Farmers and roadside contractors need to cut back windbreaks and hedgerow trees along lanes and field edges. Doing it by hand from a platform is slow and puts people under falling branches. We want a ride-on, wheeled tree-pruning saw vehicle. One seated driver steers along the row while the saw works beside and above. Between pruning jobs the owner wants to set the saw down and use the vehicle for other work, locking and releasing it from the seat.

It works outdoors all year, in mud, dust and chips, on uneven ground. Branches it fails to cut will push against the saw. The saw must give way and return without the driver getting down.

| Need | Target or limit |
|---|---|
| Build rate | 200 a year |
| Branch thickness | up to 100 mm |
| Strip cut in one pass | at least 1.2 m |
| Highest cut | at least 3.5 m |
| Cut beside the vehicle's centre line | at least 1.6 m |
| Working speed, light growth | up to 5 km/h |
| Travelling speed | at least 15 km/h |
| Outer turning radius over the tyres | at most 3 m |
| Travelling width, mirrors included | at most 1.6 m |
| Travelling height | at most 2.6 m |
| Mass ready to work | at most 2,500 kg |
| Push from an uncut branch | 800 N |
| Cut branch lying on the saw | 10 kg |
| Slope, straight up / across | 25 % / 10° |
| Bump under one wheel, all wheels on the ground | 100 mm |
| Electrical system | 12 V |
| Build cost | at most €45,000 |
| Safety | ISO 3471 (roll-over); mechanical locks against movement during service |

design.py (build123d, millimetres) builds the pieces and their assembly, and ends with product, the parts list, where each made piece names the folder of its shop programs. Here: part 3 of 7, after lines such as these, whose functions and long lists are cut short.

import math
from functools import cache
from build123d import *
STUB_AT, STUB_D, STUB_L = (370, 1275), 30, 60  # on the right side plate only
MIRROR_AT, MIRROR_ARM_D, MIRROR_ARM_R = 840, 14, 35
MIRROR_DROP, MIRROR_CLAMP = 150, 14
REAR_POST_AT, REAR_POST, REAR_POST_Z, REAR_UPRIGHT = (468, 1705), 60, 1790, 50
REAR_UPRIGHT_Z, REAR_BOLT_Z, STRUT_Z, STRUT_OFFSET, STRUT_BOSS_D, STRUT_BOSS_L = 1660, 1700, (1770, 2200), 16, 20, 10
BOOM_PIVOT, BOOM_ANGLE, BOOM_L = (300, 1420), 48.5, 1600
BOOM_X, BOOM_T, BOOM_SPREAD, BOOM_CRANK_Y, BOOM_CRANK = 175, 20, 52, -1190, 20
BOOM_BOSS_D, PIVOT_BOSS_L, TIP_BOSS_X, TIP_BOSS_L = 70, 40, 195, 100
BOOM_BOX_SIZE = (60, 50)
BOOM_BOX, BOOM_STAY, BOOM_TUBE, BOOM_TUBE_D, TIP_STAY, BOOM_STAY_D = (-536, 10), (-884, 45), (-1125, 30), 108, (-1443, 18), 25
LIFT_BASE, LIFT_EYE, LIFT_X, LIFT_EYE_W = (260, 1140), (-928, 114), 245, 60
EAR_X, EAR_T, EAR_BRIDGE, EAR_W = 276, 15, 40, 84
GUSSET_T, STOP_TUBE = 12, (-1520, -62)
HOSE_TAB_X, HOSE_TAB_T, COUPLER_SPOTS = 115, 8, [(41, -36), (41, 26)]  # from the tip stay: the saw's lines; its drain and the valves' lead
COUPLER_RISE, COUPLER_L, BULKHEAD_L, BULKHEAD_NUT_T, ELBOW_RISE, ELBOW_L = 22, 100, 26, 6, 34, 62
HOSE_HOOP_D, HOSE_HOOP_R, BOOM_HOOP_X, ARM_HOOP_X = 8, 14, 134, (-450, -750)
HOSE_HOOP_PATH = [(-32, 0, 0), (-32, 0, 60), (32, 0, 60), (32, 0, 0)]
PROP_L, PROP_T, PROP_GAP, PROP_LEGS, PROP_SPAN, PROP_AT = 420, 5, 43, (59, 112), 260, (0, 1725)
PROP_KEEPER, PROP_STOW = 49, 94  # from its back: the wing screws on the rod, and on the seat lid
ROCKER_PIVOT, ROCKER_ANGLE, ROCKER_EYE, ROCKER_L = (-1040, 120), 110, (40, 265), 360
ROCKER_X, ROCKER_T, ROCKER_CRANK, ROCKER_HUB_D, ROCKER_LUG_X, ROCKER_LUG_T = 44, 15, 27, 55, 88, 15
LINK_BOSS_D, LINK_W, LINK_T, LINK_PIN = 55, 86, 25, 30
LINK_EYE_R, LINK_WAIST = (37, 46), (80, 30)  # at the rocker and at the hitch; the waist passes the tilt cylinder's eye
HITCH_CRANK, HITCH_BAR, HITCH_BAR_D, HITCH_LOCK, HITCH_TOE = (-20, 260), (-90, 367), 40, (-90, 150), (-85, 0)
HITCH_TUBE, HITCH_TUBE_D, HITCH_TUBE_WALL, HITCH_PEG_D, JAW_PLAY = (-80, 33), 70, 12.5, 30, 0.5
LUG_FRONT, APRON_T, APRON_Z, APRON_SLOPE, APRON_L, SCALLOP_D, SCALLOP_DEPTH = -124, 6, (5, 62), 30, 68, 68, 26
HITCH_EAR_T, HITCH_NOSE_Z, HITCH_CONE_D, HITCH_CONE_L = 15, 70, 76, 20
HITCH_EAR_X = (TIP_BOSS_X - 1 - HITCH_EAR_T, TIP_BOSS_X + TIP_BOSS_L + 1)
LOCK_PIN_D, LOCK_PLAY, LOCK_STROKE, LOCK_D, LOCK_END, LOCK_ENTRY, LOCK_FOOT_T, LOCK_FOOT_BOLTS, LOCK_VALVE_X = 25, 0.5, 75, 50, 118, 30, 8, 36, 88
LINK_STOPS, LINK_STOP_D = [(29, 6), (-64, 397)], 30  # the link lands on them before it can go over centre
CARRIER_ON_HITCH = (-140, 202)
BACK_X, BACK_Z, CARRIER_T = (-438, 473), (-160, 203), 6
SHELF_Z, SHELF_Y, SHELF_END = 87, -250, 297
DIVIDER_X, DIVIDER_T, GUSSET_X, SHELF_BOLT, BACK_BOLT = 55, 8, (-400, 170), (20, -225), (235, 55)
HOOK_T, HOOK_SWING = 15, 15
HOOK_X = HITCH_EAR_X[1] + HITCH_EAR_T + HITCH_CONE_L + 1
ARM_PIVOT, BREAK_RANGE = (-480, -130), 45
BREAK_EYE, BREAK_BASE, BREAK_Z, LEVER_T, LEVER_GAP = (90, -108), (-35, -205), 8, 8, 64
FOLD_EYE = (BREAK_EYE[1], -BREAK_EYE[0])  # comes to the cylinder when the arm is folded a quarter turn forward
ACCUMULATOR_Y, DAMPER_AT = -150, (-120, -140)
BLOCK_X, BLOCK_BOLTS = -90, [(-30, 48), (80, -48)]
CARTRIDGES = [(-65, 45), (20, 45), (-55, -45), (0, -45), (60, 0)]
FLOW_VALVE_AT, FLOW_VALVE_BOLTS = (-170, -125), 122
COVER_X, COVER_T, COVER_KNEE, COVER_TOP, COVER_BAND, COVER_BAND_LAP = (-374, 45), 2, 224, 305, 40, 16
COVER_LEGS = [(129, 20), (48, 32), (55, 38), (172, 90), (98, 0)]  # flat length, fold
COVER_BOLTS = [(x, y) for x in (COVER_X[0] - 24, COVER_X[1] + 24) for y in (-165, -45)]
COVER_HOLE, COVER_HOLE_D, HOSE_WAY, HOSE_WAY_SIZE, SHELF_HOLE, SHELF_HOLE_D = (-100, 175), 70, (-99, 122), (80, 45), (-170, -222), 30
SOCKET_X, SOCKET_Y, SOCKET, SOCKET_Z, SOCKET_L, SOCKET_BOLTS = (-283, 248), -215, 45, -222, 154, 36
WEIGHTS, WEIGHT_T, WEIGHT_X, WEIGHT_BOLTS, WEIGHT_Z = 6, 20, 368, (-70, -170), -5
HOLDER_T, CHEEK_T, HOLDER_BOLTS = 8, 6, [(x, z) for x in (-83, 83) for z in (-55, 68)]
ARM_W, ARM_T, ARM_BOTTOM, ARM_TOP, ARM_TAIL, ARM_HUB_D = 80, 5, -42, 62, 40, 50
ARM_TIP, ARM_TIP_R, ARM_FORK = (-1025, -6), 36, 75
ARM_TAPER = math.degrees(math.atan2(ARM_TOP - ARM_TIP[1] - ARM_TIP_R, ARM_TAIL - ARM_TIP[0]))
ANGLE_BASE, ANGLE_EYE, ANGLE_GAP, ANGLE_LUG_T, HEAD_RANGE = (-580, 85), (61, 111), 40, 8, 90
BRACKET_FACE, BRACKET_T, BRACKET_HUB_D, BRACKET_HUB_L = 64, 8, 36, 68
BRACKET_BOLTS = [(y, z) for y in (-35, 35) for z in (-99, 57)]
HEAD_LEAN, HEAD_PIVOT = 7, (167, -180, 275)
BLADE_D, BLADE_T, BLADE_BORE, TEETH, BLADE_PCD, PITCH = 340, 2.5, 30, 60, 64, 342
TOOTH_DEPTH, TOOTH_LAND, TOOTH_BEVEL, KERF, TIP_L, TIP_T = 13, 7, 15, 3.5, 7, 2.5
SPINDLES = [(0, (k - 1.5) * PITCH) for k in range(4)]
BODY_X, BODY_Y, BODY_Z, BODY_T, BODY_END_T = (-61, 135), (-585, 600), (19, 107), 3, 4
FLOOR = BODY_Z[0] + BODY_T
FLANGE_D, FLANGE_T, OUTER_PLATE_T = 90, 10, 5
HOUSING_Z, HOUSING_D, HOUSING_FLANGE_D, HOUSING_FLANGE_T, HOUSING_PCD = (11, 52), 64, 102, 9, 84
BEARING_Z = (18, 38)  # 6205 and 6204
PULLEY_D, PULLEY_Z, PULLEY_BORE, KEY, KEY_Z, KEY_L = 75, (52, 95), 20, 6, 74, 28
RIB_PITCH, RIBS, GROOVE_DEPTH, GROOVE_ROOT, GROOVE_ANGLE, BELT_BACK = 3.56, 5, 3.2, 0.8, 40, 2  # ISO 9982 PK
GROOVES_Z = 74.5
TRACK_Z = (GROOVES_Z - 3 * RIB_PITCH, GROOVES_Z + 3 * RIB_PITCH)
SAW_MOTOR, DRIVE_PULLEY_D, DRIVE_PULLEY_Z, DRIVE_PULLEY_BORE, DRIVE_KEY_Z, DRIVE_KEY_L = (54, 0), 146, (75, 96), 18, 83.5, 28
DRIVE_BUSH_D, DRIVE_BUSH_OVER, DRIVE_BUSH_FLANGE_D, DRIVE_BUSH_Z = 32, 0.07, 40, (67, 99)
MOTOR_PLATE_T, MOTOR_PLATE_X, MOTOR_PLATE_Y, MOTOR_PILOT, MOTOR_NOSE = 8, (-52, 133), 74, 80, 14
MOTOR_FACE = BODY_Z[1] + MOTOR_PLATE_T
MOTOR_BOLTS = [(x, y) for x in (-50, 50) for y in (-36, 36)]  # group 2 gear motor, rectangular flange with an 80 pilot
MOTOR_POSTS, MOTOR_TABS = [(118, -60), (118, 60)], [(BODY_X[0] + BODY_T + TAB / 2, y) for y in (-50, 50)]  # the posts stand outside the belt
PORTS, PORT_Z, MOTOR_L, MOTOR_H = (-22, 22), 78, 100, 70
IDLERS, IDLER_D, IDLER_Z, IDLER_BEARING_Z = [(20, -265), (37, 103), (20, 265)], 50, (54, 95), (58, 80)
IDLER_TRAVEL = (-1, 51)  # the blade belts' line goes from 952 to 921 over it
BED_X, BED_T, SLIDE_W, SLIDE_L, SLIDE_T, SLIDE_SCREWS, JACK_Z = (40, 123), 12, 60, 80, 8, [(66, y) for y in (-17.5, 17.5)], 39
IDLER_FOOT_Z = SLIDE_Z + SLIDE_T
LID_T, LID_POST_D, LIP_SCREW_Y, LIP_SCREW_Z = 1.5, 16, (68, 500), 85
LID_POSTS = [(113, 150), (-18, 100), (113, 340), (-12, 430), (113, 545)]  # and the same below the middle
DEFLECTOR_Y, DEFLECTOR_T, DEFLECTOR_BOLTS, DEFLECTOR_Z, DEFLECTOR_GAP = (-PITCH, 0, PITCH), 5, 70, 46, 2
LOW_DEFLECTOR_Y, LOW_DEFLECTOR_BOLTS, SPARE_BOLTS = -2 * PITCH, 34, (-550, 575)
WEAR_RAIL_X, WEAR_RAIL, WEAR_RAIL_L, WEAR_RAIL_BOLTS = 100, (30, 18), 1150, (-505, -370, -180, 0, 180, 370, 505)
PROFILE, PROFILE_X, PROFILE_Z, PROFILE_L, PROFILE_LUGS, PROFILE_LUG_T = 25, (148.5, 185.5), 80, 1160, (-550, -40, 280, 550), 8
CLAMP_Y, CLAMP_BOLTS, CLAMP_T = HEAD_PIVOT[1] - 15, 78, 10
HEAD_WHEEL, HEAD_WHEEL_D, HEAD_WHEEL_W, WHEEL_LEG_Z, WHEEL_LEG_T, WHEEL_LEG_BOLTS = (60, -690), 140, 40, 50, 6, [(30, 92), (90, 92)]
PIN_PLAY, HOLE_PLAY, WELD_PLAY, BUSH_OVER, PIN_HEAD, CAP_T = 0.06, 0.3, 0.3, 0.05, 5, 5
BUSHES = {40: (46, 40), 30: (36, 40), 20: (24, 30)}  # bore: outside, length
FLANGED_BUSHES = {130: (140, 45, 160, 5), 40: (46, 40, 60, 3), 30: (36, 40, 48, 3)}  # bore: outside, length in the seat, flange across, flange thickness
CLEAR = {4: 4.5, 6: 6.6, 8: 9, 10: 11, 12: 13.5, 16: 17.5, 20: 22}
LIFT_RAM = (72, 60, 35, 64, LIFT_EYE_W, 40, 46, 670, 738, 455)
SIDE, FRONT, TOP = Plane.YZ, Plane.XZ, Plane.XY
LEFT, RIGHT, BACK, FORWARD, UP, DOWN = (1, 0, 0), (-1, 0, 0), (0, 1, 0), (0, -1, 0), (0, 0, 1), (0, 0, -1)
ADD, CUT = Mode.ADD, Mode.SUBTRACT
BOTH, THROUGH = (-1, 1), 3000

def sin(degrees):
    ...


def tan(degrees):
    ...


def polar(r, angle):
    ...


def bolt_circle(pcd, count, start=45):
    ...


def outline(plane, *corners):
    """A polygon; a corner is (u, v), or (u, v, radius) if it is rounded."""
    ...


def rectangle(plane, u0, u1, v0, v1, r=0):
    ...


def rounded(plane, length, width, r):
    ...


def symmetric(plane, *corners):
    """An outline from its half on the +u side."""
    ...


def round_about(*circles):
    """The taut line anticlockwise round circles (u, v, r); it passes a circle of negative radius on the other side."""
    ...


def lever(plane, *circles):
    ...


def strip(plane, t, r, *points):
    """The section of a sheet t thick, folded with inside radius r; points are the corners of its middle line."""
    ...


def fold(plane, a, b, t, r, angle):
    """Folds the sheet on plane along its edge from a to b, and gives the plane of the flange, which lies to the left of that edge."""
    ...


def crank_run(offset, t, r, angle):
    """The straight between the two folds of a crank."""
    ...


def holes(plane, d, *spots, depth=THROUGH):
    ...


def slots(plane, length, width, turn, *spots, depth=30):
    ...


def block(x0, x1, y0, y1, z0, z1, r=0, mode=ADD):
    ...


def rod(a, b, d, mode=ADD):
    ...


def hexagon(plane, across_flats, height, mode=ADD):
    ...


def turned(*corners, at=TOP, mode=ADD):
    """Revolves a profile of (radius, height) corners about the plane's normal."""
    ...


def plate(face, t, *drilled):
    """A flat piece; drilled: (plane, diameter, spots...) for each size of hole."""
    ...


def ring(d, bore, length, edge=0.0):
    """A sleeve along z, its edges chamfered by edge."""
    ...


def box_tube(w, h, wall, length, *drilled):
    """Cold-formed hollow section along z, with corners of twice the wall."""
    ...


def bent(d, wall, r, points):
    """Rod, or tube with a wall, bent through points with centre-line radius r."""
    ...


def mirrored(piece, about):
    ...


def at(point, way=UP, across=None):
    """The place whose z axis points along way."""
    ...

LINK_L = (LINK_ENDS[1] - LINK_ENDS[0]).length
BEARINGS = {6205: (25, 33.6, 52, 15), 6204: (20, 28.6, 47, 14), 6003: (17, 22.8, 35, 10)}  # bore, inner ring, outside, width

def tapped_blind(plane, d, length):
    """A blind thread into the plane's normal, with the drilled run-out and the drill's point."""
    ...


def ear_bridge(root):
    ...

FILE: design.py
def make_mirror():
    with BuildPart() as part:
        with BuildSketch(FRONT.offset(-14)):
            RectangleRounded(128, 188, 22)
        with BuildSketch(FRONT.offset(-36)):
            RectangleRounded(160, 222, 26)
        loft()
        extrude(rectangle(FRONT.offset(-56), -80, 80, -111, 111, 26), 20)
        block(-20, 20, -MIRROR_CLAMP, 16, -22, 22, 5)
        holes(TOP, MIRROR_ARM_D + 0.05)
        holes(FRONT.offset(MIRROR_CLAMP), 6, depth=MIRROR_CLAMP)
    return part.part


BUFFER_SEAT = 11


def make_buffer():
    with BuildPart() as part:
        turned((CLEAR[4] / 2, 0), (17, 0), (16, 18, 4), (7, 18), (7, BUFFER_SEAT), (CLEAR[4] / 2, BUFFER_SEAT))
    return part.part


def make_strut_boss():
    return ring(STRUT_BOSS_D, 8, STRUT_BOSS_L)


def make_gas_strut():
    """From its lower eye; the eyes' sleeves reach back to their bosses."""
    length, reach, step, link = STRUT_Z[1] - STRUT_Z[0], STRUT_OFFSET - STRUT_BOSS_L, (REAR_POST - REAR_UPRIGHT) / 2, 165
    with BuildPart() as part:
        turned((0, link - 10), (5, link - 10), (5, 200), (10, 200), (10, length - 22), (5, length - 18), (5, length), (0, length))
        extrude(rectangle(FRONT, -12, 12, 20, link, 8), 3, both=True)  # slotted link
        rod((0, 0, 0), (0, 0, 28), 10)
        slots(FRONT, link - 60, 10, 90, (0, 10 + link / 2))
        rod((-6, 0, 0), (reach, 0, 0), 18)
        rod((-6, 0, length), (reach + step, 0, length), 18)
        holes(SIDE, CLEAR[8], (0, 0), (0, length))
    return part.part


# ==== Boom
def boom_plate():
    inner, r = SIDE.offset(BOOM_X), 3 * BOOM_T
    low, high = -42, 104  # the plate's edges where it is cranked
    run = crank_run(BOOM_SPREAD, BOOM_T, r, BOOM_CRANK)
    with BuildPart() as part:
        extrude(outline(inner, (BOOM_CRANK_Y, low), (-900, -25, 1500), (58, -60, 56), (58, 56, 54), (-1010, 185, 250), (BOOM_CRANK_Y, high)), BOOM_T)
        crank = fold(inner, (BOOM_CRANK_Y, low), (BOOM_CRANK_Y, high), BOOM_T, r, BOOM_CRANK)
        half = (high - low) / 2
        extrude(outline(crank, (-half, 0), (half, 0), (half - 30, run), (-half, run)), BOOM_T)
        nose = fold(crank, (-half, run), (half - 30, run), BOOM_T, r, -BOOM_CRANK)
        half, axis, tip = half - 15, -nose.origin.Z, BOOM_L + nose.origin.Y
        extrude(outline(nose, (-half, 0), (half, 0), (axis + 52, tip + 54, 50), (axis - 56, tip + 54, 50)), BOOM_T)
        holes(SIDE, BOOM_BOSS_D + WELD_PLAY, (0, 0), (-BOOM_L, 0))
        holes(SIDE, 40, LIFT_EYE)
        holes(SIDE, 30, ROCKER_PIVOT)
    return part.part


def make_left_boom_plate():
    return boom_plate()


def make_right_boom_plate():
    return mirrored(boom_plate(), SIDE)


def make_pivot_boss():
    return ring(BOOM_BOSS_D, BUSHES[40][0], PIVOT_BOSS_L, 1)


def make_tip_boss():
    return ring(BOOM_BOSS_D, BUSHES[40][0], TIP_BOSS_L, 1)


def make_boom_tube():
    return ring(BOOM_TUBE_D, BOOM_TUBE_D - 16, 2 * BOOM_X)


def make_boom_box():
    return box_tube(*BOOM_BOX_SIZE, 6, 2 * BOOM_X)


def make_boom_stay():
    return ring(BOOM_STAY_D, 0, 2 * BOOM_X)


def make_tip_stay():
    return ring(BOOM_STAY_D, 0, 2 * (BOOM_X + BOOM_SPREAD))


def make_rocker_lug():
    return plate(lever(SIDE, (*BOOM_TUBE, 68), (*ROCKER_PIVOT, 36)), ROCKER_LUG_T, (SIDE, BOOM_TUBE_D + WELD_PLAY, BOOM_TUBE), (SIDE, 30, ROCKER_PIVOT))


def make_eye_bridge():
    return ear_bridge(BOOM_X + BOOM_T)


def make_eye_boss():
    return ring(BOOM_BOSS_D, 40, LIFT_X - LIFT_EYE_W / 2 - 1 - BOOM_X - BOOM_T, 1)


def make_eye_gusset():
    return plate(outline(TOP, (0, 0), (EAR_X - BOOM_X - BOOM_T, 0), (EAR_X - BOOM_X - BOOM_T, -10), (10, -95), (0, -95)), GUSSET_T)


STUB_D, STUB_WALL, STUB_L = 32, 6, 45


def make_stop_tube():
    return ring(STUB_D, STUB_D - 2 * STUB_WALL, STUB_L)


def make_hose_hoop():
    return bent(HOSE_HOOP_D, 0, HOSE_HOOP_R, HOSE_HOOP_PATH)

def make_boom_prop():
    """ISO 10533: laid over a lift cylinder's rod, between gland and eye, it holds the boom up for service. Its two wing screws then close it
    behind the rod; parked, they hold it on the seat lid."""
    back, low, high, ends = -PROP_T / 2, PROP_T / 2, PROP_GAP + 1.5 * PROP_T, [side * PROP_SPAN / 2 for side in BOTH]
    eye, seat = LIFT_RAM[3] / 2, 3
    with BuildPart() as part:
        extrude(strip(SIDE, PROP_T, 1.5 * PROP_T, (-PROP_LEGS[0], high), (back, high), (back, low), (-PROP_LEGS[1], low)), PROP_L / 2, both=True)
        holes(TOP, 2 * eye, (PROP_L / 2 + eye - seat, -PROP_T - LIFT_RAM[2] / 2 - 5))  # the rod's eye seats here
        holes(TOP, CLEAR[8], *[(x, -PROP_STOW) for x in ends])
        holes(TOP.offset(high), 8, *[(x, -PROP_KEEPER) for x in ends], depth=PROP_T)
    return part.part


def make_hose_tab():
    return plate(lever(SIDE, (0, 0, 21), *[(*spot, 18) for spot in COUPLER_SPOTS]), HOSE_TAB_T, (SIDE, BOOM_STAY_D + WELD_PLAY), (SIDE, 16 + HOLE_PLAY, *COUPLER_SPOTS))


def bulkhead_elbow():
    """Its shank goes through the tab; gives the plane at its knee, which looks along the boom."""
    rod((0, 0, -BULKHEAD_L), (0, 0, 0), 16)
    hexagon(TOP, 24, 8)
    turned((0, 8), (10, 8), (10, COUPLER_RISE + 10, 6), (0, COUPLER_RISE + 10))
    return Plane((0, 0, COUPLER_RISE), z_dir=LEFT)


def make_bulkhead_coupler():
    """Drawn with the hose's half plugged in; that pulls off along the boom, with 120 of free way."""
    with BuildPart() as part:
        knee = bulkhead_elbow()
        turned((0, 0), (8, 0), (8, 30), (13, 30), (13, 62, 2), (9, 62), (9, 76), (11.5, 76), (11.5, COUPLER_L), (0, COUPLER_L), at=knee)
        hexagon(knee.offset(20), 22, 8)
        hexagon(knee.offset(66), 22, 8)
    return part.part


def make_valve_socket():
    """Drawn with its plug in."""
    with BuildPart() as part:
        turned((0, 0), (8, 0), (8, 30), (12, 30), (12, 55, 2), (9, 55), (9, 80), (5, COUPLER_L), (0, COUPLER_L), at=bulkhead_elbow())
    return part.part


def make_bulkhead_nut():
    with BuildPart() as part:
        hexagon(TOP, 24, BULKHEAD_NUT_T)
        holes(TOP, 16)
    return part.part


ELBOW_THREAD = BULKHEAD_L - HOSE_TAB_T - BULKHEAD_NUT_T - 2


def make_hose_elbow():
    """The end of a boom hose: swivel nut, bend and ferrule."""
    with BuildPart() as part:
        hexagon(TOP, 22, 15)
        add(bent(12, 0, 16, [(0, 0, 13), (0, 0, ELBOW_RISE), (32, 0, ELBOW_RISE)]))
        rod((30, 0, ELBOW_RISE), (ELBOW_L, 0, ELBOW_RISE), 22)
        holes(TOP, 16, depth=ELBOW_THREAD)
    return part.part


# ==== Tilt linkage and hitch
def make_left_rocker_plate():
    """The cylinder's eye lies behind the link's, so that the link clears the barrel."""
    inner, r, start, half, angle = SIDE.offset(ROCKER_X + ROCKER_CRANK), 3 * ROCKER_T, 80, 42, 15
    run = crank_run(ROCKER_CRANK, ROCKER_T, r, angle)
    with BuildPart() as part:
        extrude(symmetric(inner, (half, -half, half), (half, start)), ROCKER_T)
        crank = fold(inner, (-half, start), (half, start), ROCKER_T, r, -angle)
        extrude(rectangle(crank, -half, half, 0, run), ROCKER_T)
        head = fold(crank, (-half, run), (half, run), ROCKER_T, r, angle)
        eye, top = ROCKER_EYE[1] - head.origin.Z, ROCKER_L + 34 - head.origin.Z
        extrude(outline(head, (-half, 0), (half, 0), (ROCKER_EYE[0] + 40, eye, 50), (32, top, 30), (-32, top, 30)), ROCKER_T)
        holes(SIDE, ROCKER_HUB_D + WELD_PLAY)
        holes(SIDE, LINK_PIN, ROCKER_EYE, (0, ROCKER_L))
    return part.part


def make_right_rocker_plate():
    return mirrored(make_left_rocker_plate(), SIDE)


def make_rocker_hub():
    return ring(ROCKER_HUB_D, BUSHES[30][0], 2 * ROCKER_LUG_X - 1, 1)


def make_link_bar():
    """It goes right round both bosses, and is deepest where it lands on the roll-back stop with 113 kN in it."""
    with BuildPart() as part:
        extrude(lever(SIDE, (0, *LINK_WAIST), (0, LINK_L, LINK_EYE_R[1])), LINK_T / 2, both=True)
        extrude(lever(SIDE, (0, 0, LINK_EYE_R[0]), (0, *LINK_WAIST)), LINK_T / 2, both=True)
        holes(SIDE, LINK_BOSS_D + WELD_PLAY, (0, 0), (0, LINK_L))
    return part.part


def make_link_boss():
    return ring(LINK_BOSS_D, BUSHES[LINK_PIN][0], LINK_W, 1)


def make_hitch_ear():
    """The carrier's back plate seats on its nose. It is hollowed at the back, where the link's pin goes in; the lock's pin comes up to its place by the bent slot."""
    (y, z), width = HITCH_LOCK, LOCK_PIN_D + LOCK_PLAY
    with BuildPart() as part:
        extrude(lever(SIDE, (0, 0, 48), (HITCH_CRANK[0] + 130, HITCH_CRANK[1] + 25, -155), (*HITCH_BAR, 38), (CARRIER_ON_HITCH[0] + 30, HITCH_NOSE_Z, 30), (*HITCH_TOE, 46)), HITCH_EAR_T)
        slots(SIDE, LOCK_ENTRY + width, width, 90, (y, z - LOCK_ENTRY / 2))
        slots(SIDE, 60 + width, width, 0, (y - 30, z - LOCK_ENTRY))
        holes(SIDE, 40)
        holes(SIDE, HITCH_BAR_D + WELD_PLAY, HITCH_BAR)
        holes(SIDE, HITCH_PEG_D + WELD_PLAY, HITCH_TUBE)
    return part.part


def make_hitch_lug():
    """Hollowed at the back, where the boom's tip stay comes at full roll-back, and notched in front for the locking cylinder."""
    (y, z), r = HITCH_LOCK, LOCK_D / 2 + 1
    with BuildPart() as part:
        extrude(lever(SIDE, (*LINK_STOPS[0], 24), (124, 165, -98), (*HITCH_CRANK, 38), (*LINK_STOPS[1], 24), (*HITCH_BAR, HITCH_BAR[0] - LUG_FRONT), (*HITCH_TUBE, HITCH_TUBE[0] - LUG_FRONT)), ROCKER_T)
        extrude(rectangle(SIDE, y - 80, y + r, z - LOCK_ENTRY - r, z + r, r), ROCKER_T, mode=CUT)
        holes(SIDE, LINK_PIN, HITCH_CRANK)
        holes(SIDE, HITCH_BAR_D + WELD_PLAY, HITCH_BAR)
        holes(SIDE, HITCH_TUBE_D + WELD_PLAY, HITCH_TUBE)
    return part.part


LOCK_SEAT_T = 10


def make_lock_seat():
    return plate(rounded(FRONT.offset(-LOCK_D / 2 - LOCK_SEAT_T), 2 * ROCKER_X, 2 * LOCK_FOOT_BOLTS + 28, 2), LOCK_SEAT_T, (FRONT, 8, (0, -LOCK_FOOT_BOLTS), (0, LOCK_FOOT_BOLTS)))


def make_hitch_cone():
    """A hook that comes down up to 20 aside slides off it to its place."""
    bore = (HITCH_BAR_D + WELD_PLAY) / 2
    with BuildPart() as part:
        turned((bore, 0), (HITCH_CONE_D / 2, 0), (bore + 0.5, HITCH_CONE_L), (bore, HITCH_CONE_L))
    return part.part


def make_link_stop():
    return ring(LINK_STOP_D, 0, 2 * ROCKER_X)


HITCH_BAR_X = HOOK_X + HOOK_T + HITCH_CONE_L + 8


def make_hitch_bar():
    return ring(HITCH_BAR_D, 0, 2 * HITCH_BAR_X)


def make_hitch_tube():
    """With the apron, it takes the link's pull from the lugs to the ears."""
    return ring(HITCH_TUBE_D, HITCH_TUBE_D - 2 * HITCH_TUBE_WALL, 2 * HITCH_EAR_X[0])


def make_hitch_apron():
    """Folded back under the tube, and scalloped for the hoses."""
    front, half = Plane((0, LUG_FRONT - APRON_T, 0), x_dir=RIGHT, z_dir=BACK), HITCH_EAR_X[0]
    foot = APRON_Z[0] + 1.5 * APRON_T * tan((90 - APRON_SLOPE) / 2)
    with BuildPart() as part:
        extrude(rectangle(front, -half, half, foot, APRON_Z[1]), APRON_T)
        chin = fold(front, (half, foot), (-half, foot), APRON_T, APRON_T, 90 - APRON_SLOPE)
        extrude(rectangle(chin, -half, half, 0, APRON_L), APRON_T)
        holes(chin, SCALLOP_D, *[(side * (HOSE_TAB_X + HOSE_TAB_T), APRON_L + SCALLOP_D / 2 - SCALLOP_DEPTH) for side in BOTH], depth=2 * APRON_T)
    return part.part


def make_hitch_peg():
    """Through both ears; the hook's jaw comes in under it."""
    return ring(HITCH_PEG_D, 0, HOOK_X + HOOK_T + 4 - HITCH_EAR_X[0])


HITCH_TIE = (-105, 205)


def make_hitch_tie():
    return plate(rectangle(FRONT, 0, TIP_BOSS_L + 2, -30, 30), HITCH_EAR_T)


# ==== Carrier
def make_back_plate():
    (x0, x1), (z0, z1) = BACK_X, BACK_Z
    with BuildPart() as part:
        extrude(rectangle(FRONT, x0, x1, z0, z1, 10), CARRIER_T)
        holes(FRONT, CLEAR[12], *[(x, z) for x in (x0 + 16, x1 - 16) for z in (z0 + 18, z1 - 18)], (215, z1 - 20), (275, z1 - 20), (-240, z0 + 22), (275, z0 + 22))  # spare holes
        holes(FRONT, CLEAR[10], BACK_BOLT, *[(WEIGHT_X + x, z) for x, z in HOLDER_BOLTS])
        holes(FRONT, CLEAR[8], *[(BLOCK_X + x, z) for x, z in BLOCK_BOLTS])
        slots(FRONT, *HOSE_WAY_SIZE, 0, HOSE_WAY)
    return part.part


def shelf():
    x, y = ARM_PIVOT
    extrude(outline(TOP, (BACK_X[0], -CARRIER_T), (x - 60, y + 20, 40), (x - 35, y - 52, 35), (-330, y - 52, 20), (-330, SHELF_Y, 8), (SHELF_END, SHELF_Y, 8), (SHELF_END, -CARRIER_T)), CARRIER_T)
    holes(TOP, 30, ARM_PIVOT)
    holes(TOP, CLEAR[10], SHELF_BOLT)


def make_top_shelf():
    with BuildPart() as part:
        shelf()
        holes(TOP, 6, *COVER_BOLTS)
        holes(TOP, 6, *[(FLOW_VALVE_AT[0] + s * FLOW_VALVE_BOLTS, FLOW_VALVE_AT[1]) for s in BOTH])
        holes(TOP, 34, BREAK_BASE)  # the cylinder's pin goes in here
        holes(TOP, SHELF_HOLE_D, SHELF_HOLE)  # hose way
    return part.part


def make_bottom_shelf():
    with BuildPart() as part:
        shelf()
        for x in SOCKET_X:
            block(x - SOCKET / 2 - 0.5, x + SOCKET / 2 + 0.5, SOCKET_Y - SOCKET / 2 - 0.5, SOCKET_Y + SOCKET / 2 + 0.5, 0, CARRIER_T, 3, CUT)
        holes(TOP, 6, *[(x + s * SOCKET_BOLTS, SOCKET_Y) for x in SOCKET_X for s in BOTH])
        holes(TOP, 16, DAMPER_AT)
        holes(TOP, 34, BREAK_BASE)
    return part.part


def make_divider():
    return plate(rectangle(SIDE, SHELF_Y + 6, -CARRIER_T, -SHELF_Z, SHELF_Z), DIVIDER_T, (SIDE, 16, (ACCUMULATOR_Y, 0)))


def make_shelf_gusset():
    return plate(outline(SIDE, (0, 0), (-160, 0), (-160, -8), (-10, -62), (0, -62)), CARRIER_T)


def make_ram_anchor():
    root = DIVIDER_X - BREAK_BASE[0]
    return plate(lever(TOP, (root, -34, 0), (root, 30, 0), (0, 0, 20)), LEVER_T, (TOP, 16))


def make_hook():
    """From the hitch's pivot. As the carrier swings in on the bar, the jaw slides under the hitch's peg: the saw's weight, which lies outside
    the right hook, then can't lift the left one, and the lock's holes stay in line."""
    back, (y, z), r = CARRIER_ON_HITCH[0], HITCH_BAR, HITCH_BAR_D / 2
    (u, v), peg = HITCH_TUBE, HITCH_PEG_D / 2 + JAW_PLAY
    jaw = [(back, v - 45, 20), (u + 26, v - 45, 8), (u + 26, v - peg - 7, 3), (u + 6, v - peg), (u - peg - 2, v - peg, peg - 1), (u - peg - 2, v + peg + 4, peg - 1), (y + 30, v + peg + 8, 8)]
    face = outline(SIDE, *jaw, (y + 30, HITCH_LOCK[1] + 40, 20), (y - r - 0.3, HITCH_LOCK[1] + 105, 40), (y - r - 0.3, z + r, r), (y + r + 0.3, z + r, r), (y + r + 0.3, z - 16, 4), (y + r + 24, z - 16, 8),
                   (y + r + 24, z + r + 26, 36), (back, z + r + 26, 10))
    return plate(face, HOOK_T, (SIDE, LOCK_PIN_D + 2 * LOCK_PLAY, HITCH_LOCK))


def cover_reach(z):
    """How far the cover reaches toward the weights: its top corner is cut off at 45 degrees."""
    return COVER_X[1] - max(0, z - COVER_KNEE)


def make_valve_cover():
    face, x0 = Plane((0, SHELF_Y, SHELF_Z + CARRIER_T), x_dir=RIGHT, z_dir=BACK), COVER_X[0]
    with BuildPart() as part:
        reach = COVER_X[1]
        for length, angle in COVER_LEGS:
            top = (face.origin + face.y_dir * length).Z
            u, far = face.origin.X, cover_reach(top + 2 * (0 < angle < 90))
            knee = [(u - COVER_X[1], face.origin.Z - COVER_KNEE)] * (not angle)
            extrude(outline(face, (u - reach, 0), (u - x0, 0), (u - x0, length), (u - far, length), *knee), COVER_T)
            if angle:
                face, reach = fold(face, (u - far, length), (u - x0, length), COVER_T, 2, angle), far
    return part.part


def make_cover_band():
    """It doubles the cover's top at the hose end."""
    foot, x0 = COVER_LEGS[0][0] - COVER_BAND_LAP, COVER_X[0]
    face = Plane((x0 + COVER_BAND / 2, SHELF_Y - COVER_T, SHELF_Z + CARRIER_T + foot), x_dir=RIGHT, z_dir=BACK)
    with BuildPart() as part:
        for length, angle in [(COVER_BAND_LAP, COVER_LEGS[0][1]), *COVER_LEGS[1:3], (COVER_LEGS[3][0], 0)]:
            extrude(rectangle(face, -COVER_BAND / 2, COVER_BAND / 2, 0, length), COVER_T)
            if angle:
                face = fold(face, (-COVER_BAND / 2, length), (COVER_BAND / 2, length), COVER_T, 2 + COVER_T, angle)
    return part.part


def cover_foot(wall, a, b):
    foot = fold(wall, a, b, COVER_T, 2, 90)
    extrude(outline(foot, (-80, 0), (80, 0), (80, 31, 5), (-80, 31, 5)), COVER_T)


COVER_FOOT_Y, COVER_FOOT_Z = (-185, -25), SHELF_Z + CARRIER_T + 4


def make_cover_hose_end():
    wall = Plane((COVER_X[0], 0, 0), x_dir=FORWARD, z_dir=RIGHT)
    with BuildPart() as part:
        extrude(outline(wall, (8, COVER_FOOT_Z), (3 - SHELF_Y, COVER_FOOT_Z), (3 - SHELF_Y, COVER_KNEE + 55, 20), (-SHELF_Y - 45, COVER_TOP + 4, 20), (8, COVER_TOP + 4, 5)), COVER_T)
        cover_foot(wall, (-COVER_FOOT_Y[0], COVER_FOOT_Z), (-COVER_FOOT_Y[1], COVER_FOOT_Z))
        holes(TOP, CLEAR[6], *COVER_BOLTS[:2])
        holes(SIDE, COVER_HOLE_D, COVER_HOLE)
    return part.part


def make_cover_sloped_end():
    wall = SIDE.offset(COVER_X[1])
    with BuildPart() as part:
        extrude(rectangle(wall, SHELF_Y, -8, COVER_FOOT_Z, COVER_KNEE - 0.8), COVER_T)
        cover_foot(wall, (COVER_FOOT_Y[1], COVER_FOOT_Z), (COVER_FOOT_Y[0], COVER_FOOT_Z))
        slope = fold(wall, (SHELF_Y, COVER_KNEE - 0.8), (-8, COVER_KNEE - 0.8), COVER_T, 2, -45)
        half, length = (-8 - SHELF_Y) / 2, (COVER_TOP - COVER_KNEE) / sin(45)
        extrude(outline(slope, (-half, 0), (half, 0), (half, length), (62 - half, length), (17 - half, 66)), COVER_T)
        holes(TOP, CLEAR[6], *COVER_BOLTS[2:])
    return part.part


def make_leg_socket():
    """For a parking leg and its pin; the legs stay at the yard."""
    return box_tube(SOCKET, SOCKET, 3, SOCKET_L, (SIDE, CLEAR[10], (0, 30)))


SOCKET_FLANGE_T = 6


def make_socket_flange():
    half = (SOCKET + WELD_PLAY) / 2
    with BuildPart() as part:
        block(-SOCKET_BOLTS - 12, SOCKET_BOLTS + 12, -33, 33, 0, SOCKET_FLANGE_T, 8)
        block(-half, half, -half, half, 0, SOCKET_FLANGE_T, 6, CUT)
        holes(TOP, CLEAR[6], (-SOCKET_BOLTS, 0), (SOCKET_BOLTS, 0))
    return part.part


STACK = WEIGHTS * WEIGHT_T
RETAINER_Y, RETAINER_H = (-200, -142), 40


def make_weight_holder():
    return plate(rectangle(FRONT, -97, 97, -70, 83, 8), HOLDER_T, (FRONT, CLEAR[10], *HOLDER_BOLTS))


def make_holder_cheek():
    """Welded on with its own stack of weights clamped between the pair."""
    root = -CARRIER_T - HOLDER_T
    return plate(outline(SIDE, (root, -62), (root, 75), (-60, 75, 20), (-195, WEIGHT_Z + 26, 12), (-195, WEIGHT_Z - 26, 12), (-60, -62, 20)), CHEEK_T, (SIDE, CLEAR[12], *[(y, WEIGHT_Z) for y in WEIGHT_BOLTS]))


def make_weight():
    front, back, low, high = -195, -35, WEIGHT_Z - RETAINER_H / 2 - 1, WEIGHT_Z + RETAINER_H / 2 + 1
    with BuildPart() as part:
        extrude(outline(SIDE, (back, -173, 15), (back, 298, 15), (front + 35, 298, 15), (front, 263, 15), (front, 170, 4), (front + 30, 162, 4), (front + 30, 146, 4), (front, 140, 4),
                        (front, high, 3), (RETAINER_Y[1] + 2, high, 3), (RETAINER_Y[1] + 2, low, 3), (front, low, 3), (front, -173, 15)), WEIGHT_T)
        slots(SIDE, 95, 32, 0, (-108, 250))  # hand hole
        holes(SIDE, CLEAR[12], (WEIGHT_BOLTS[0], WEIGHT_Z))
    return part.part


def make_weight_retainer():
    return box_tube(STACK, RETAINER_H, 3, RETAINER_Y[1] - RETAINER_Y[0], (SIDE, CLEAR[12], (0, RETAINER_Y[1] - WEIGHT_BOLTS[1])))


def make_accumulator(d):
    """A diaphragm accumulator on its M16 port."""
    with BuildPart() as part:
        turned((0, -14), (8, -14), (8, 0), (15, 0), (15, 12), (d / 2, 12, d * 0.38), (d / 2, d + 2, d * 0.38), (12, d + 2), (12, d + 20), (0, d + 20))
    return part.part


BLOCK_DEPTH = 60


def make_break_back_valve():
    with BuildPart() as part:
        extrude(rectangle(FRONT, -100, 100, -66, 66, 3), BLOCK_DEPTH)
        for x, z in CARTRIDGES:
            hexagon(FRONT.offset(BLOCK_DEPTH) * Pos(x, z), 24, 12)
            rod((x, -BLOCK_DEPTH, z), (x, -BLOCK_DEPTH - 34, z), 15)
        holes(FRONT, CLEAR[8], *BLOCK_BOLTS)
    return part.part


def make_flow_valve():
    with BuildPart() as part:
        block(-FLOW_VALVE_BOLTS - 14, FLOW_VALVE_BOLTS + 14, -30, 30, 0, 10, 6)
        block(-100, 100, -55, 55, 0, 95, 3)
        hexagon(SIDE.offset(100) * Pos(-30, 50), 24, 22)  # brake cartridge in the saw motor's return
        for x in (-45, 45):  # coils of the saw valve and the head angle valve
            rod((x, -15, 95), (x, -15, 160), 45)
            block(x - 14, x + 14, 0, 40, 115, 145, 3)
        holes(TOP, CLEAR[6], (-FLOW_VALVE_BOLTS, 0), (FLOW_VALVE_BOLTS, 0))
    return part.part


def make_lock_strap():
    """The fold pin's head and handle."""
    with BuildPart() as part:
        extrude(strip(FRONT, CAP_T, 5, (12, CAP_T / 2), (-40, CAP_T / 2), (-100, 42)), 14, both=True)
        holes(TOP, CLEAR[10])
    return part.part


# ==== Arm
def arm_top(x):
    return ARM_TOP - (ARM_TAIL - x) * tan(ARM_TAPER)


ARM_INSIDE, ARM_HUB_L = ARM_W / 2 - ARM_T, 2 * (SHELF_Z - FLANGED_BUSHES[30][3]) - 1
ARM_FORK_X = ARM_TIP[0] + ARM_FORK
ARM_SLOPE = Pos(0, 0, arm_top(0)) * Rot(0, -ARM_TAPER, 0)


def make_arm_side():
    return plate(lever(FRONT, (ARM_TAIL, ARM_BOTTOM, 0), (ARM_TAIL, ARM_TOP, 0), (*ARM_TIP, ARM_TIP_R)), ARM_T, (FRONT, 20, ARM_TIP))


def make_arm_flange():
    """Top and bottom of the box."""
    return plate(rectangle(TOP, ARM_FORK_X, ARM_TAIL - 1, -ARM_INSIDE, ARM_INSIDE), ARM_T, (TOP, ARM_HUB_D + WELD_PLAY))


def make_arm_hub():
    return ring(ARM_HUB_D, FLANGED_BUSHES[30][0], ARM_HUB_L, 1)


def make_break_back_lever():
    """One hole for work, and one for the road."""
    root = -ARM_W / 2
    return plate(lever(TOP, (-150, root, 0), (*FOLD_EYE, 20), (*BREAK_EYE, 20), (ARM_TAIL, root, 0)), LEVER_T, (TOP, 16, BREAK_EYE, FOLD_EYE))


def make_angle_anchor():
    x, z = ANGLE_BASE
    face = outline(FRONT, (x + 24, arm_top(x + 24)), (x + 20, z + 20, 18), (x - 22, z + 20, 16), (x - 32, z - 18, 8), (x - 68, z - 18, 8), (x - 76, z + 14, 12), (x - 114, z + 14, 14), (x - 120, arm_top(x - 120)))
    return plate(face, ANGLE_LUG_T, (FRONT, 16, ANGLE_BASE), (FRONT, 16 + HOLE_PLAY, (x - 95, z - 6)))


def make_transport_lug():
    """For a stay when the carrier is shipped or stored; on the road the fold pin holds the arm."""
    return plate(symmetric(FRONT, (72, 0), (72, -60, 20), (30, -60, 20), (28, -20, 8)), ANGLE_LUG_T, (FRONT, 16 + HOLE_PLAY, (-50, -40), (50, -40)))


# ---- Head bracket, from the head's pivot
def make_bracket_lever():
    face = outline(FRONT, (-BRACKET_FACE, -80), (-48, -80, 8), (20, -28, 30), (92, 122, 22), (52, 142, 22), (-5, 42, 15), (-BRACKET_FACE, 42))
    return plate(face, ANGLE_LUG_T, (FRONT, BRACKET_HUB_D + WELD_PLAY), (FRONT, 16, ANGLE_EYE))


def make_bracket_hub():
    return ring(BRACKET_HUB_D, BUSHES[20][0], BRACKET_HUB_L + 1, 1)


def make_bracket_plate():
    """One is welded to the levers and one to the box."""
    return plate(rectangle(SIDE, -48, 48, -112, 70, 8), BRACKET_T, (SIDE, CLEAR[8], *BRACKET_BOLTS))


BRACKET_BOX_Z = (PROFILE_Z + PROFILE + CLAMP_T, HEAD_PIVOT[2] - BRACKET_FACE - 2 * BRACKET_T)


def make_bracket_box():
    return box_tube(50, 120, 4, BRACKET_BOX_Z[1] - BRACKET_BOX_Z[0])


def clamp_plate(hole):
    return plate(rectangle(TOP, -30, 31, -CLAMP_BOLTS - 18, CLAMP_BOLTS + 18, 6), CLAMP_T, (TOP, hole, (0, -CLAMP_BOLTS), (0, CLAMP_BOLTS)))


def make_bracket_flange():
    return clamp_plate(CLEAR[10])


def make_clamp_plate():
    return clamp_plate(10)


# ==== Saw head
HOUSING_BOLTS = bolt_circle(HOUSING_PCD, 4)
BLADE_BOLTS = bolt_circle(BLADE_PCD, 4)
FRONT_WALL = SIDE.offset(BODY_X[0])
ALL_LID_POSTS = [(x, s * y) for s in BOTH for x, y in LID_POSTS]
LIP_SCREWS = [(s * y, LIP_SCREW_Z) for s in BOTH for y in LIP_SCREW_Y]
LIP_X = BODY_X[0] - 2 * LID_T  # the lids' lips land on bosses that stand out of the wall


def make_saw_body():
    (x0, x1), (z0, z1), m = BODY_X, BODY_Z, BODY_T / 2
    with BuildPart() as part:
        extrude(strip(FRONT.offset(-BODY_Y[1]), BODY_T, 6, (x0 + m, z1), (x0 + m, z0 + m), (x1 - m, z0 + m), (x1 - m, z1)), BODY_Y[1] - BODY_Y[0])
        holes(TOP, HOUSING_D + 0.2, *SPINDLES)
        holes(TOP, CLEAR[8], *[(x + u, y + v) for x, y in SPINDLES for u, v in HOUSING_BOLTS])
        holes(TOP, CLEAR[6], *[(WEAR_RAIL_X, y) for y in WEAR_RAIL_BOLTS])
        holes(SIDE.offset(x1), CLEAR[8], *[(y, JACK_Z) for _, y in IDLERS], depth=BODY_T)
        holes(FRONT_WALL, CLEAR[8], *[(y + s * DEFLECTOR_BOLTS, DEFLECTOR_Z) for y in DEFLECTOR_Y for s in BOTH], *[(y, DEFLECTOR_Z) for y in SPARE_BOLTS], depth=10)
        holes(FRONT_WALL, STRUT_BOSS_D + WELD_PLAY, *LIP_SCREWS, depth=10)
    return part.part


def make_body_end():
    return plate(rectangle(FRONT, *BODY_X, *BODY_Z, 3), BODY_END_T, (FRONT, CLEAR[8], *WHEEL_LEG_BOLTS))


def make_body_toe():
    """Carries the lower deflector."""
    (x0, _), (z0, _), top, m = BODY_X, BODY_Z, BODY_Y[0] - BODY_END_T, BODY_T / 2
    with BuildPart() as part:
        extrude(strip(FRONT.offset(-top), BODY_T, 6, (x0 + m, z0 + 52), (x0 + m, z0 + m), (x0 + 50, z0 + m)), top - LOW_DEFLECTOR_Y + 50)
        holes(FRONT_WALL, CLEAR[8], *[(LOW_DEFLECTOR_Y + s * LOW_DEFLECTOR_BOLTS, DEFLECTOR_Z) for s in BOTH], depth=10)
    return part.part


LID_POST_THREAD = 33


def make_lid_post():
    length = BODY_Z[1] - FLOOR
    with BuildPart() as part:
        add(ring(LID_POST_D, 0, length, 0.5))
        tapped_blind(Plane((0, 0, length), z_dir=DOWN), 10, LID_POST_THREAD)
    return part.part


def lid(way):
    x0, top, end = LIP_X + LID_T / 2, BODY_Z[1] + LID_T / 2, abs(BODY_Y[way > 0]) + BODY_END_T
    with BuildPart() as part:
        extrude(strip(FRONT, LID_T, 1.5, (x0, top - 36), (x0, top), (BODY_X[1], top)), -way * end)
        block(MOTOR_PLATE_X[0] - 1, 200, -MOTOR_PLATE_Y - 1, MOTOR_PLATE_Y + 1, 0, 200, 6, CUT)
        block(-100, 0, -0.5, 0.5, 0, 200, mode=CUT)
        holes(TOP, CLEAR[10], *[(x, way * y) for x, y in LID_POSTS])
        holes(FRONT_WALL, CLEAR[8], *[(way * y, LIP_SCREW_Z) for y in LIP_SCREW_Y], depth=10)
    return part.part


def make_upper_lid():
    return lid(1)


def make_lower_lid():
    return lid(-1)


def make_profile_lug():
    return plate(outline(TOP, (BODY_X[1], -35), (PROFILE_X[1] + 14, -16, 6), (PROFILE_X[1] + 14, 16, 6), (BODY_X[1], 35)), PROFILE_LUG_T, (TOP, 8, *[(x, 0) for x in PROFILE_X]))


PROFILE_WALL, PROFILE_ACCESS = 2, 14


def make_profile_tube():
    """The screws' heads pass through one wall and clamp the other."""
    spots = [(0, y + PROFILE_L / 2) for y in PROFILE_LUGS]
    with BuildPart() as part:
        add(box_tube(PROFILE, PROFILE, PROFILE_WALL, PROFILE_L, (FRONT, CLEAR[8], *spots)))
        holes(FRONT.offset(PROFILE / 2), PROFILE_ACCESS, *spots, depth=PROFILE / 2)
    return part.part


def deflector(bolts):
    """On the body's front wall; its horn stands beside the teeth."""
    base = Plane((BODY_X[0], 0, DEFLECTOR_Z), x_dir=FORWARD, z_dir=RIGHT)
    end, r = bolts + 14, 8
    root = DEFLECTOR_GAP + DEFLECTOR_T + r - DEFLECTOR_Z
    with BuildPart() as part:
        extrude(symmetric(base, (20, root), (20, -19, 3), (end, -17, 12), (end, 18, 12)), DEFLECTOR_T)
        horn = fold(base, (20, root), (-20, root), DEFLECTOR_T, r, 90)
        extrude(symmetric(horn, (20, 0), (20, 27, 20), (5, 112, 5)), DEFLECTOR_T)
        slots(base, 11, CLEAR[8], 90, (-bolts, 0), (bolts, 0))
    return part.part


def make_deflector():
    return deflector(DEFLECTOR_BOLTS)


def make_lower_deflector():
    return deflector(LOW_DEFLECTOR_BOLTS)


def make_wear_rail():
    w, h = WEAR_RAIL
    return plate(rectangle(TOP, -w / 2, w / 2, -WEAR_RAIL_L / 2, WEAR_RAIL_L / 2), h, (TOP, 6, *[(0, y) for y in WEAR_RAIL_BOLTS]))


def make_wheel_bracket():
    foot, leg = BODY_Y[0] - BODY_END_T - WHEEL_LEG_T / 2, WHEEL_LEG_Z + WHEEL_LEG_T / 2
    with BuildPart() as part:
        extrude(strip(SIDE.offset(HEAD_WHEEL[0]), WHEEL_LEG_T, 8, (foot, BODY_Z[1]), (foot, leg), (HEAD_WHEEL[1] - 22, leg)), 45, both=True)
        for side in BOTH:
            extrude(outline(TOP.offset(leg), *[(HEAD_WHEEL[0] + side * u, v) for u, v in ((45, foot - 40), (20, HEAD_WHEEL[1] - 22), (45, HEAD_WHEEL[1] - 22))]), 5, both=True, mode=CUT)
        holes(FRONT, CLEAR[8], *WHEEL_LEG_BOLTS)
        holes(TOP, CLEAR[10], HEAD_WHEEL)
    return part.part


def make_head_wheel():
    r, w = HEAD_WHEEL_D / 2, HEAD_WHEEL_W
    with BuildPart() as part:
        turned((10.1, 0), (18, 0), (20, 12), (r - 22, 12), (r - 20, 2), (r, 2, 12), (r, w - 2, 12), (r - 20, w - 2), (r - 22, w - 12), (20, w - 12), (18, w), (10.1, w))
    return part.part


# ---- Spindle units, from the blade's inner face but for the blades
def make_blade():
    """Its carbide tips stand out on both sides of the plate, have alternate top bevels, and lead anticlockwise, which is downward at the front."""
    r, step, side = BLADE_D / 2, 360 / TEETH, (KERF - BLADE_T) / 2
    land, root, drop = math.degrees(TOOTH_LAND / r), r - TOOTH_DEPTH, KERF * tan(TOOTH_BEVEL)
    corners = [c for k in range(TEETH) for c in (polar(r - 4, k * step - land), polar(r - 1.5, k * step - 0.3), (*polar(root, k * step - 0.6), 2), (*polar(root, k * step + 1.8), 2))]
    with BuildPart() as part:
        extrude(outline(TOP, *corners), BLADE_T)
        tips = [outline(Plane(Rot(0, 0, k * step) * FRONT.location), (r - TIP_L, -side), (r - drop * (k % 2), -side), (r - drop * (1 - k % 2), BLADE_T + side), (r - TIP_L, BLADE_T + side)) for k in range(TEETH)]
        extrude(tips, TIP_T)
        holes(TOP, BLADE_BORE)
        holes(TOP, CLEAR[8], *BLADE_BOLTS)
        for angle in range(0, 360, 90):  # expansion slots, open to a gullet
            slots(TOP, 36, 1.5, angle + 0.6, polar(root - 14, angle + 0.6))
            holes(TOP, 5, polar(root - 32, angle + 0.6))
    return part.part


def make_outer_plate():
    return plate(Face(Wire.make_circle(FLANGE_D / 2)), OUTER_PLATE_T, (TOP, BLADE_BORE + HOLE_PLAY), (TOP, CLEAR[8], *BLADE_BOLTS))


SEAT_OVER, SEAT_UNDER, SEAT_FLOAT, PULLEY_PLAY = 0.01, 0.02, 0.02, 0.03  # bearing seats: k5 on the shafts; N7 in the bores, but G7 where the ring floats
SPACER_Z = BEARING_Z[0] + BEARINGS[6205][3]
SPINDLE_END, SPINDLE_THREAD = PULLEY_Z[1] - 1, 16
KEY_DEPTH = 3.5


def keyway(d, z, length):
    extrude(lever(SIDE.offset(d / 2 - KEY_DEPTH), (0, z + (KEY - length) / 2, KEY / 2), (0, z + (length - KEY) / 2, KEY / 2)), 10, mode=CUT)

def make_spindle():
    spigot, large, small, end = (BLADE_BORE - 0.05) / 2, (25 + SEAT_OVER) / 2, (20 + SEAT_OVER) / 2, (PULLEY_BORE - PULLEY_PLAY) / 2
    with BuildPart() as part:
        turned((0, -7), (spigot - 0.5, -7), (spigot, -6.5), (spigot, 0), (FLANGE_D / 2, 0), (FLANGE_D / 2, FLANGE_T), (16, FLANGE_T), (16, BEARING_Z[0]), (large, BEARING_Z[0]), (large, SPACER_Z - 1),
               (large - 0.5, SPACER_Z - 0.5), (small, SPACER_Z - 0.5), (small, PULLEY_Z[0]), (end, PULLEY_Z[0]), (end, SPINDLE_END - 0.5), (end - 0.5, SPINDLE_END), (0, SPINDLE_END))
        tapped_blind(Plane((0, 0, SPINDLE_END), z_dir=DOWN), 8, SPINDLE_THREAD)
        keyway(PULLEY_BORE, KEY_Z, KEY_L)
        holes(TOP, 8, *BLADE_BOLTS)
    return part.part


def make_spindle_spacer():
    """The pulley's bolt clamps both inner rings through it; with the pulley off, the spindle presses out and bares the housing's ring."""
    return ring(30, 20.3, BEARING_Z[1] - SPACER_Z)


HOUSING_GROOVE = (BEARING_Z[0] - 2.15, 2.15, 55)  # DIN 472, 52


def make_spindle_housing():
    (z0, z1), r, flange, shoulder = HOUSING_Z, HOUSING_D / 2, HOUSING_FLANGE_D / 2, SPACER_Z
    (z, width, groove), large, small = HOUSING_GROOVE, (BEARINGS[6205][2] - SEAT_UNDER) / 2, (BEARINGS[6204][2] + SEAT_FLOAT) / 2
    with BuildPart() as part:
        turned((large + 0.5, z0), (r - 0.5, z0), (r, z0 + 0.5), (r, FLOOR), (flange, FLOOR), (flange, FLOOR + HOUSING_FLANGE_T), (r, FLOOR + HOUSING_FLANGE_T), (r, z1), (small + 0.5, z1), (small, z1 - 0.5),
               (small, shoulder), (large, shoulder), (large, z + width), (groove / 2, z + width), (groove / 2, z), (large, z), (large, z0 + 0.5))
        holes(TOP, CLEAR[8], *HOUSING_BOLTS)
    return part.part


def make_half_moon():
    """Keeps twine off the shaft, and takes the housing's bolts."""
    with BuildPart() as part:
        add(ring(HOUSING_FLANGE_D + 4, HOUSING_D + 1, BODY_Z[0] - HOUSING_Z[0]))
        block(-60, 60, -60, 1, 0, 10, mode=CUT)
        holes(TOP, 8, *HOUSING_BOLTS[:2])
    return part.part


GROOVE_MOUTH = GROOVE_ROOT + 2 * GROOVE_DEPTH * tan(GROOVE_ANGLE / 2)


def groove_centres(middle, count):
    return [middle + (k - (count - 1) / 2) * RIB_PITCH for k in range(count)]


def grooves(r, middle, count):
    return [p for z in groove_centres(middle, count) for p in ((r, z - GROOVE_MOUTH / 2), (r - GROOVE_DEPTH, z - GROOVE_ROOT / 2), (r - GROOVE_DEPTH, z + GROOVE_ROOT / 2), (r, z + GROOVE_MOUTH / 2))]


HUB_KEYWAY = 2.8


def pulley_bore(bore, z0, z1):
    return (bore / 2 + 0.5, z1), (bore / 2, z1 - 0.5), (bore / 2, z0 + 0.5), (bore / 2 + 0.5, z0)


def make_spindle_pulley():
    (z0, z1), r = PULLEY_Z, PULLEY_D / 2
    with BuildPart() as part:
        turned((14, z0), (14, z0 + 1.5), (r, z0 + 1.5), *grooves(r, GROOVES_Z, 2 * RIBS + 1), (r, z1), *pulley_bore(PULLEY_BORE, z0, z1))
        block(0, PULLEY_BORE / 2 + HUB_KEYWAY, -KEY / 2, KEY / 2, z0, z1, mode=CUT)
    return part.part


def make_motor_pulley():
    (z0, z1), r = DRIVE_PULLEY_Z, DRIVE_PULLEY_D / 2
    with BuildPart() as part:
        turned((r, z0), *grooves(r, TRACK_Z[1], RIBS), (r, z1), *pulley_bore(DRIVE_BUSH_D, z0, z1))
    return part.part


def make_pulley_bush():
    """Pressed into the motor's pulley, so that the key bears on steel."""
    (z0, z1), r, flange = DRIVE_BUSH_Z, (DRIVE_BUSH_D + DRIVE_BUSH_OVER) / 2, DRIVE_BUSH_FLANGE_D / 2
    with BuildPart() as part:
        turned((r - 1, z0), (r, z0 + 1), (r, DRIVE_PULLEY_Z[1]), (flange, DRIVE_PULLEY_Z[1]), (flange, z1), *pulley_bore(DRIVE_PULLEY_BORE, z0, z1))
        block(0, DRIVE_PULLEY_BORE / 2 + HUB_KEYWAY, -KEY / 2, KEY / 2, z0, z1, mode=CUT)
    return part.part


def make_pulley_washer():
    return ring(30, CLEAR[8], CAP_T)


def ribbed_belt(*wheels):
    """A PK belt on its line round the wheels; the ribs point inward."""
    ribs = [p for z in groove_centres(0, RIBS) for p in ((0, z - GROOVE_MOUTH / 2 + 0.05), (-2.4, z - 0.64), (-2.4, z + 0.64), (0, z + GROOVE_MOUTH / 2 - 0.05))]
    half = RIBS * RIB_PITCH / 2
    with BuildPart() as part:
        for edge in round_about(*wheels).order_edges():
            way = edge.tangent_at(0)
            across = Plane(edge.position_at(0), x_dir=way.cross(Vector(UP)), z_dir=-way)
            sweep(outline(across, (BELT_BACK, -half), (0, -half), *ribs, (0, half), (BELT_BACK, half)), path=edge)
    return part.part


IDLER_LINE = -IDLER_D / 2 - BELT_BACK


def make_blade_belt():
    """The upper one; the lower is the same, turned over."""
    return ribbed_belt((*SPINDLES[2], PULLEY_D / 2), (*IDLERS[2], IDLER_LINE), (*SPINDLES[3], PULLEY_D / 2))


def make_motor_belt():
    return ribbed_belt((*SPINDLES[1], PULLEY_D / 2), (*SAW_MOTOR, DRIVE_PULLEY_D / 2), (*IDLERS[1], IDLER_LINE), (*SPINDLES[2], PULLEY_D / 2))


# ---- Idlers
IDLER_FOOT_D, IDLER_END = 28, IDLER_BEARING_Z[1] + 10
IDLER_GROOVE = (IDLER_END, 1.6, 37)  # DIN 472, 35
IDLER_THREADS = ((10, 14), (8, 14))  # at the foot, at the top
IDLER_SLIDE_FIT, IDLER_PRESS_FIT = 0.012, 0.01  # g6 under the standing inner rings, M7 round the turning outer ones


def make_idler_bed():
    """Welded to the body's floor; its notch clears the head of the idler's foot bolt."""
    with BuildPart() as part:
        block(*BED_X, -SLIDE_W / 2, SLIDE_W / 2, 0, BED_T, 2)
        slots(TOP, 40, 20, 0, (IDLER_TRAVEL[1] - 10, 0))
        holes(TOP, 8, *SLIDE_SCREWS)
    return part.part


def make_idler_slide():
    """From the idler's axis. A screw through the body's rear wall pushes it into the belt, and two more clamp it from the lid's side."""
    stroke, half = IDLER_TRAVEL[1] - IDLER_TRAVEL[0], SLIDE_W / 2
    with BuildPart() as part:
        extrude(outline(TOP, (-16, -14, 8), (4, -half, 8), (SLIDE_L, -half, 3), (SLIDE_L, half, 3), (4, half, 8), (-16, 14, 8)), SLIDE_T)
        slots(TOP, stroke + CLEAR[8], CLEAR[8], 0, *[(x - sum(IDLER_TRAVEL) / 2, y) for x, y in SLIDE_SCREWS])
        holes(TOP, CLEAR[10])
    return part.part


def make_idler_shaft():
    seat = (BEARINGS[6003][0] - IDLER_SLIDE_FIT) / 2
    with BuildPart() as part:
        turned((0, IDLER_FOOT_Z), (IDLER_FOOT_D / 2, IDLER_FOOT_Z), (IDLER_FOOT_D / 2, IDLER_Z[0] - 6), (11, IDLER_Z[0] - 3), (11, IDLER_BEARING_Z[0]), (seat, IDLER_BEARING_Z[0]), (seat, IDLER_END - 1), (seat - 0.5, IDLER_END - 0.5), (0, IDLER_END - 0.5))
        tapped_blind(TOP.offset(IDLER_FOOT_Z), *IDLER_THREADS[0])
        tapped_blind(Plane((0, 0, IDLER_END - 0.5), z_dir=DOWN), *IDLER_THREADS[1])
    return part.part


def make_idler_roller():
    (z0, z1), r = IDLER_Z, IDLER_D / 2
    (z, width, groove), seat = IDLER_GROOVE, (BEARINGS[6003][2] - IDLER_PRESS_FIT) / 2
    with BuildPart() as part:
        turned((15, z0), (r, z0), (r, z1 - 0.5), (r - 0.5, z1), (seat + 0.5, z1), (seat, z1 - 0.5), (seat, z + width), (groove / 2, z + width), (groove / 2, z), (seat, z), (seat, IDLER_BEARING_Z[0]), (15, IDLER_BEARING_Z[0]))
    return part.part


def make_idler_spacer():
    """Faced at both ends, so that clamping the inner rings doesn't load the balls."""
    return ring(22, 17.2, IDLER_BEARING_Z[1] - IDLER_BEARING_Z[0] - 10)


def make_idler_washer():
    return ring(22, CLEAR[8], CAP_T)


# ---- Motor unit
def make_motor_plate():
    motor = TOP * Pos(*SAW_MOTOR)
    return plate(rectangle(TOP, *MOTOR_PLATE_X, -MOTOR_PLATE_Y, MOTOR_PLATE_Y, 6), MOTOR_PLATE_T, (TOP, CLEAR[10], *MOTOR_POSTS), (TOP, CLEAR[8], *MOTOR_TABS),
                 (motor, MOTOR_PILOT + 0.3), (motor, 8, *MOTOR_BOLTS))


MOTOR_FLANGE_T = 12


def make_saw_motor():
    """The ball bearing in its nose takes the belt's 840 N, 23 from the belt's middle, off the gears' plain bushes."""
    with BuildPart() as part:
        block(-59, 59, -45, 45, 0, MOTOR_FLANGE_T, 10)
        block(-38, 38, -MOTOR_H / 2, MOTOR_H / 2, MOTOR_FLANGE_T, MOTOR_L, 6)
        turned((0, 0), (MOTOR_PILOT / 2, 0), (MOTOR_PILOT / 2, 1 - MOTOR_NOSE), (MOTOR_PILOT / 2 - 1, -MOTOR_NOSE), (0, -MOTOR_NOSE))
        holes(TOP, CLEAR[8], *MOTOR_BOLTS)
        rod((0, 0, -MOTOR_NOSE), (0, 0, 55), 24.2, CUT)
        holes(FRONT.offset(MOTOR_H / 2), 20, *[(x, PORT_Z) for x in PORTS], depth=16)
        holes(TOP.offset(MOTOR_L), 12, (0, 12), depth=12)  # case drain
    return part.part


def make_saw_motor_shaft():
    """From the blades' plane."""
    end, shoulder, r = DRIVE_BUSH_Z[0] + 1, DRIVE_BUSH_Z[1], DRIVE_PULLEY_BORE / 2 - 0.01
    with BuildPart() as part:
        turned((0, end), (r, end), (r, shoulder), (12, shoulder), (12, MOTOR_FACE + 54.8), (0, MOTOR_FACE + 54.8))
        holes(TOP.offset(end), 6, depth=12)
        keyway(DRIVE_PULLEY_BORE, DRIVE_KEY_Z, DRIVE_KEY_L)
    return part.part


def make_pulley_cap():
    return ring(26, CLEAR[6], 3)


PORT_PIPE_L = 230


def make_port_pipe():
    with BuildPart() as part:
        turned((0, -14), (10, -14), (10, 130), (13, 132), (13, 165), (11, 165), (11, 172), (14, 174), (14, 205), (11, 207), (11, PORT_PIPE_L), (0, PORT_PIPE_L))
        hexagon(TOP, 27, 12)
        hexagon(TOP.offset(115), 27, 14)
        holes(TOP, 13)
    return part.part


def make_drain_banjo():
    with BuildPart() as part:
        rod((0, 0, -10), (0, 0, 0), 12)
        turned((0, 0), (10, 0), (10, 14), (0, 14))
        hexagon(TOP.offset(14), 17, 6)
        rod((0, 0, 7), (0, -30, 7), 8)
    return part.part


# ==== Places
def point(place, *local):
    return (place * Pos(*local)).position


def way_of(place, local):
    return point(place, *local) - place.position


def ram_places(base, eye, across):
    """Of a cylinder's barrel and of its rod."""
    return [at(end, Vector(eye) - Vector(base), across) for end in (base, eye)]


def end_bushes(place, length, d):
    return [place, place * Pos(0, 0, length - BUSHES[d][1])]


def both_ends(places, length):
    return [end for place in places for end in (place * OVER, place * Pos(0, 0, length))]
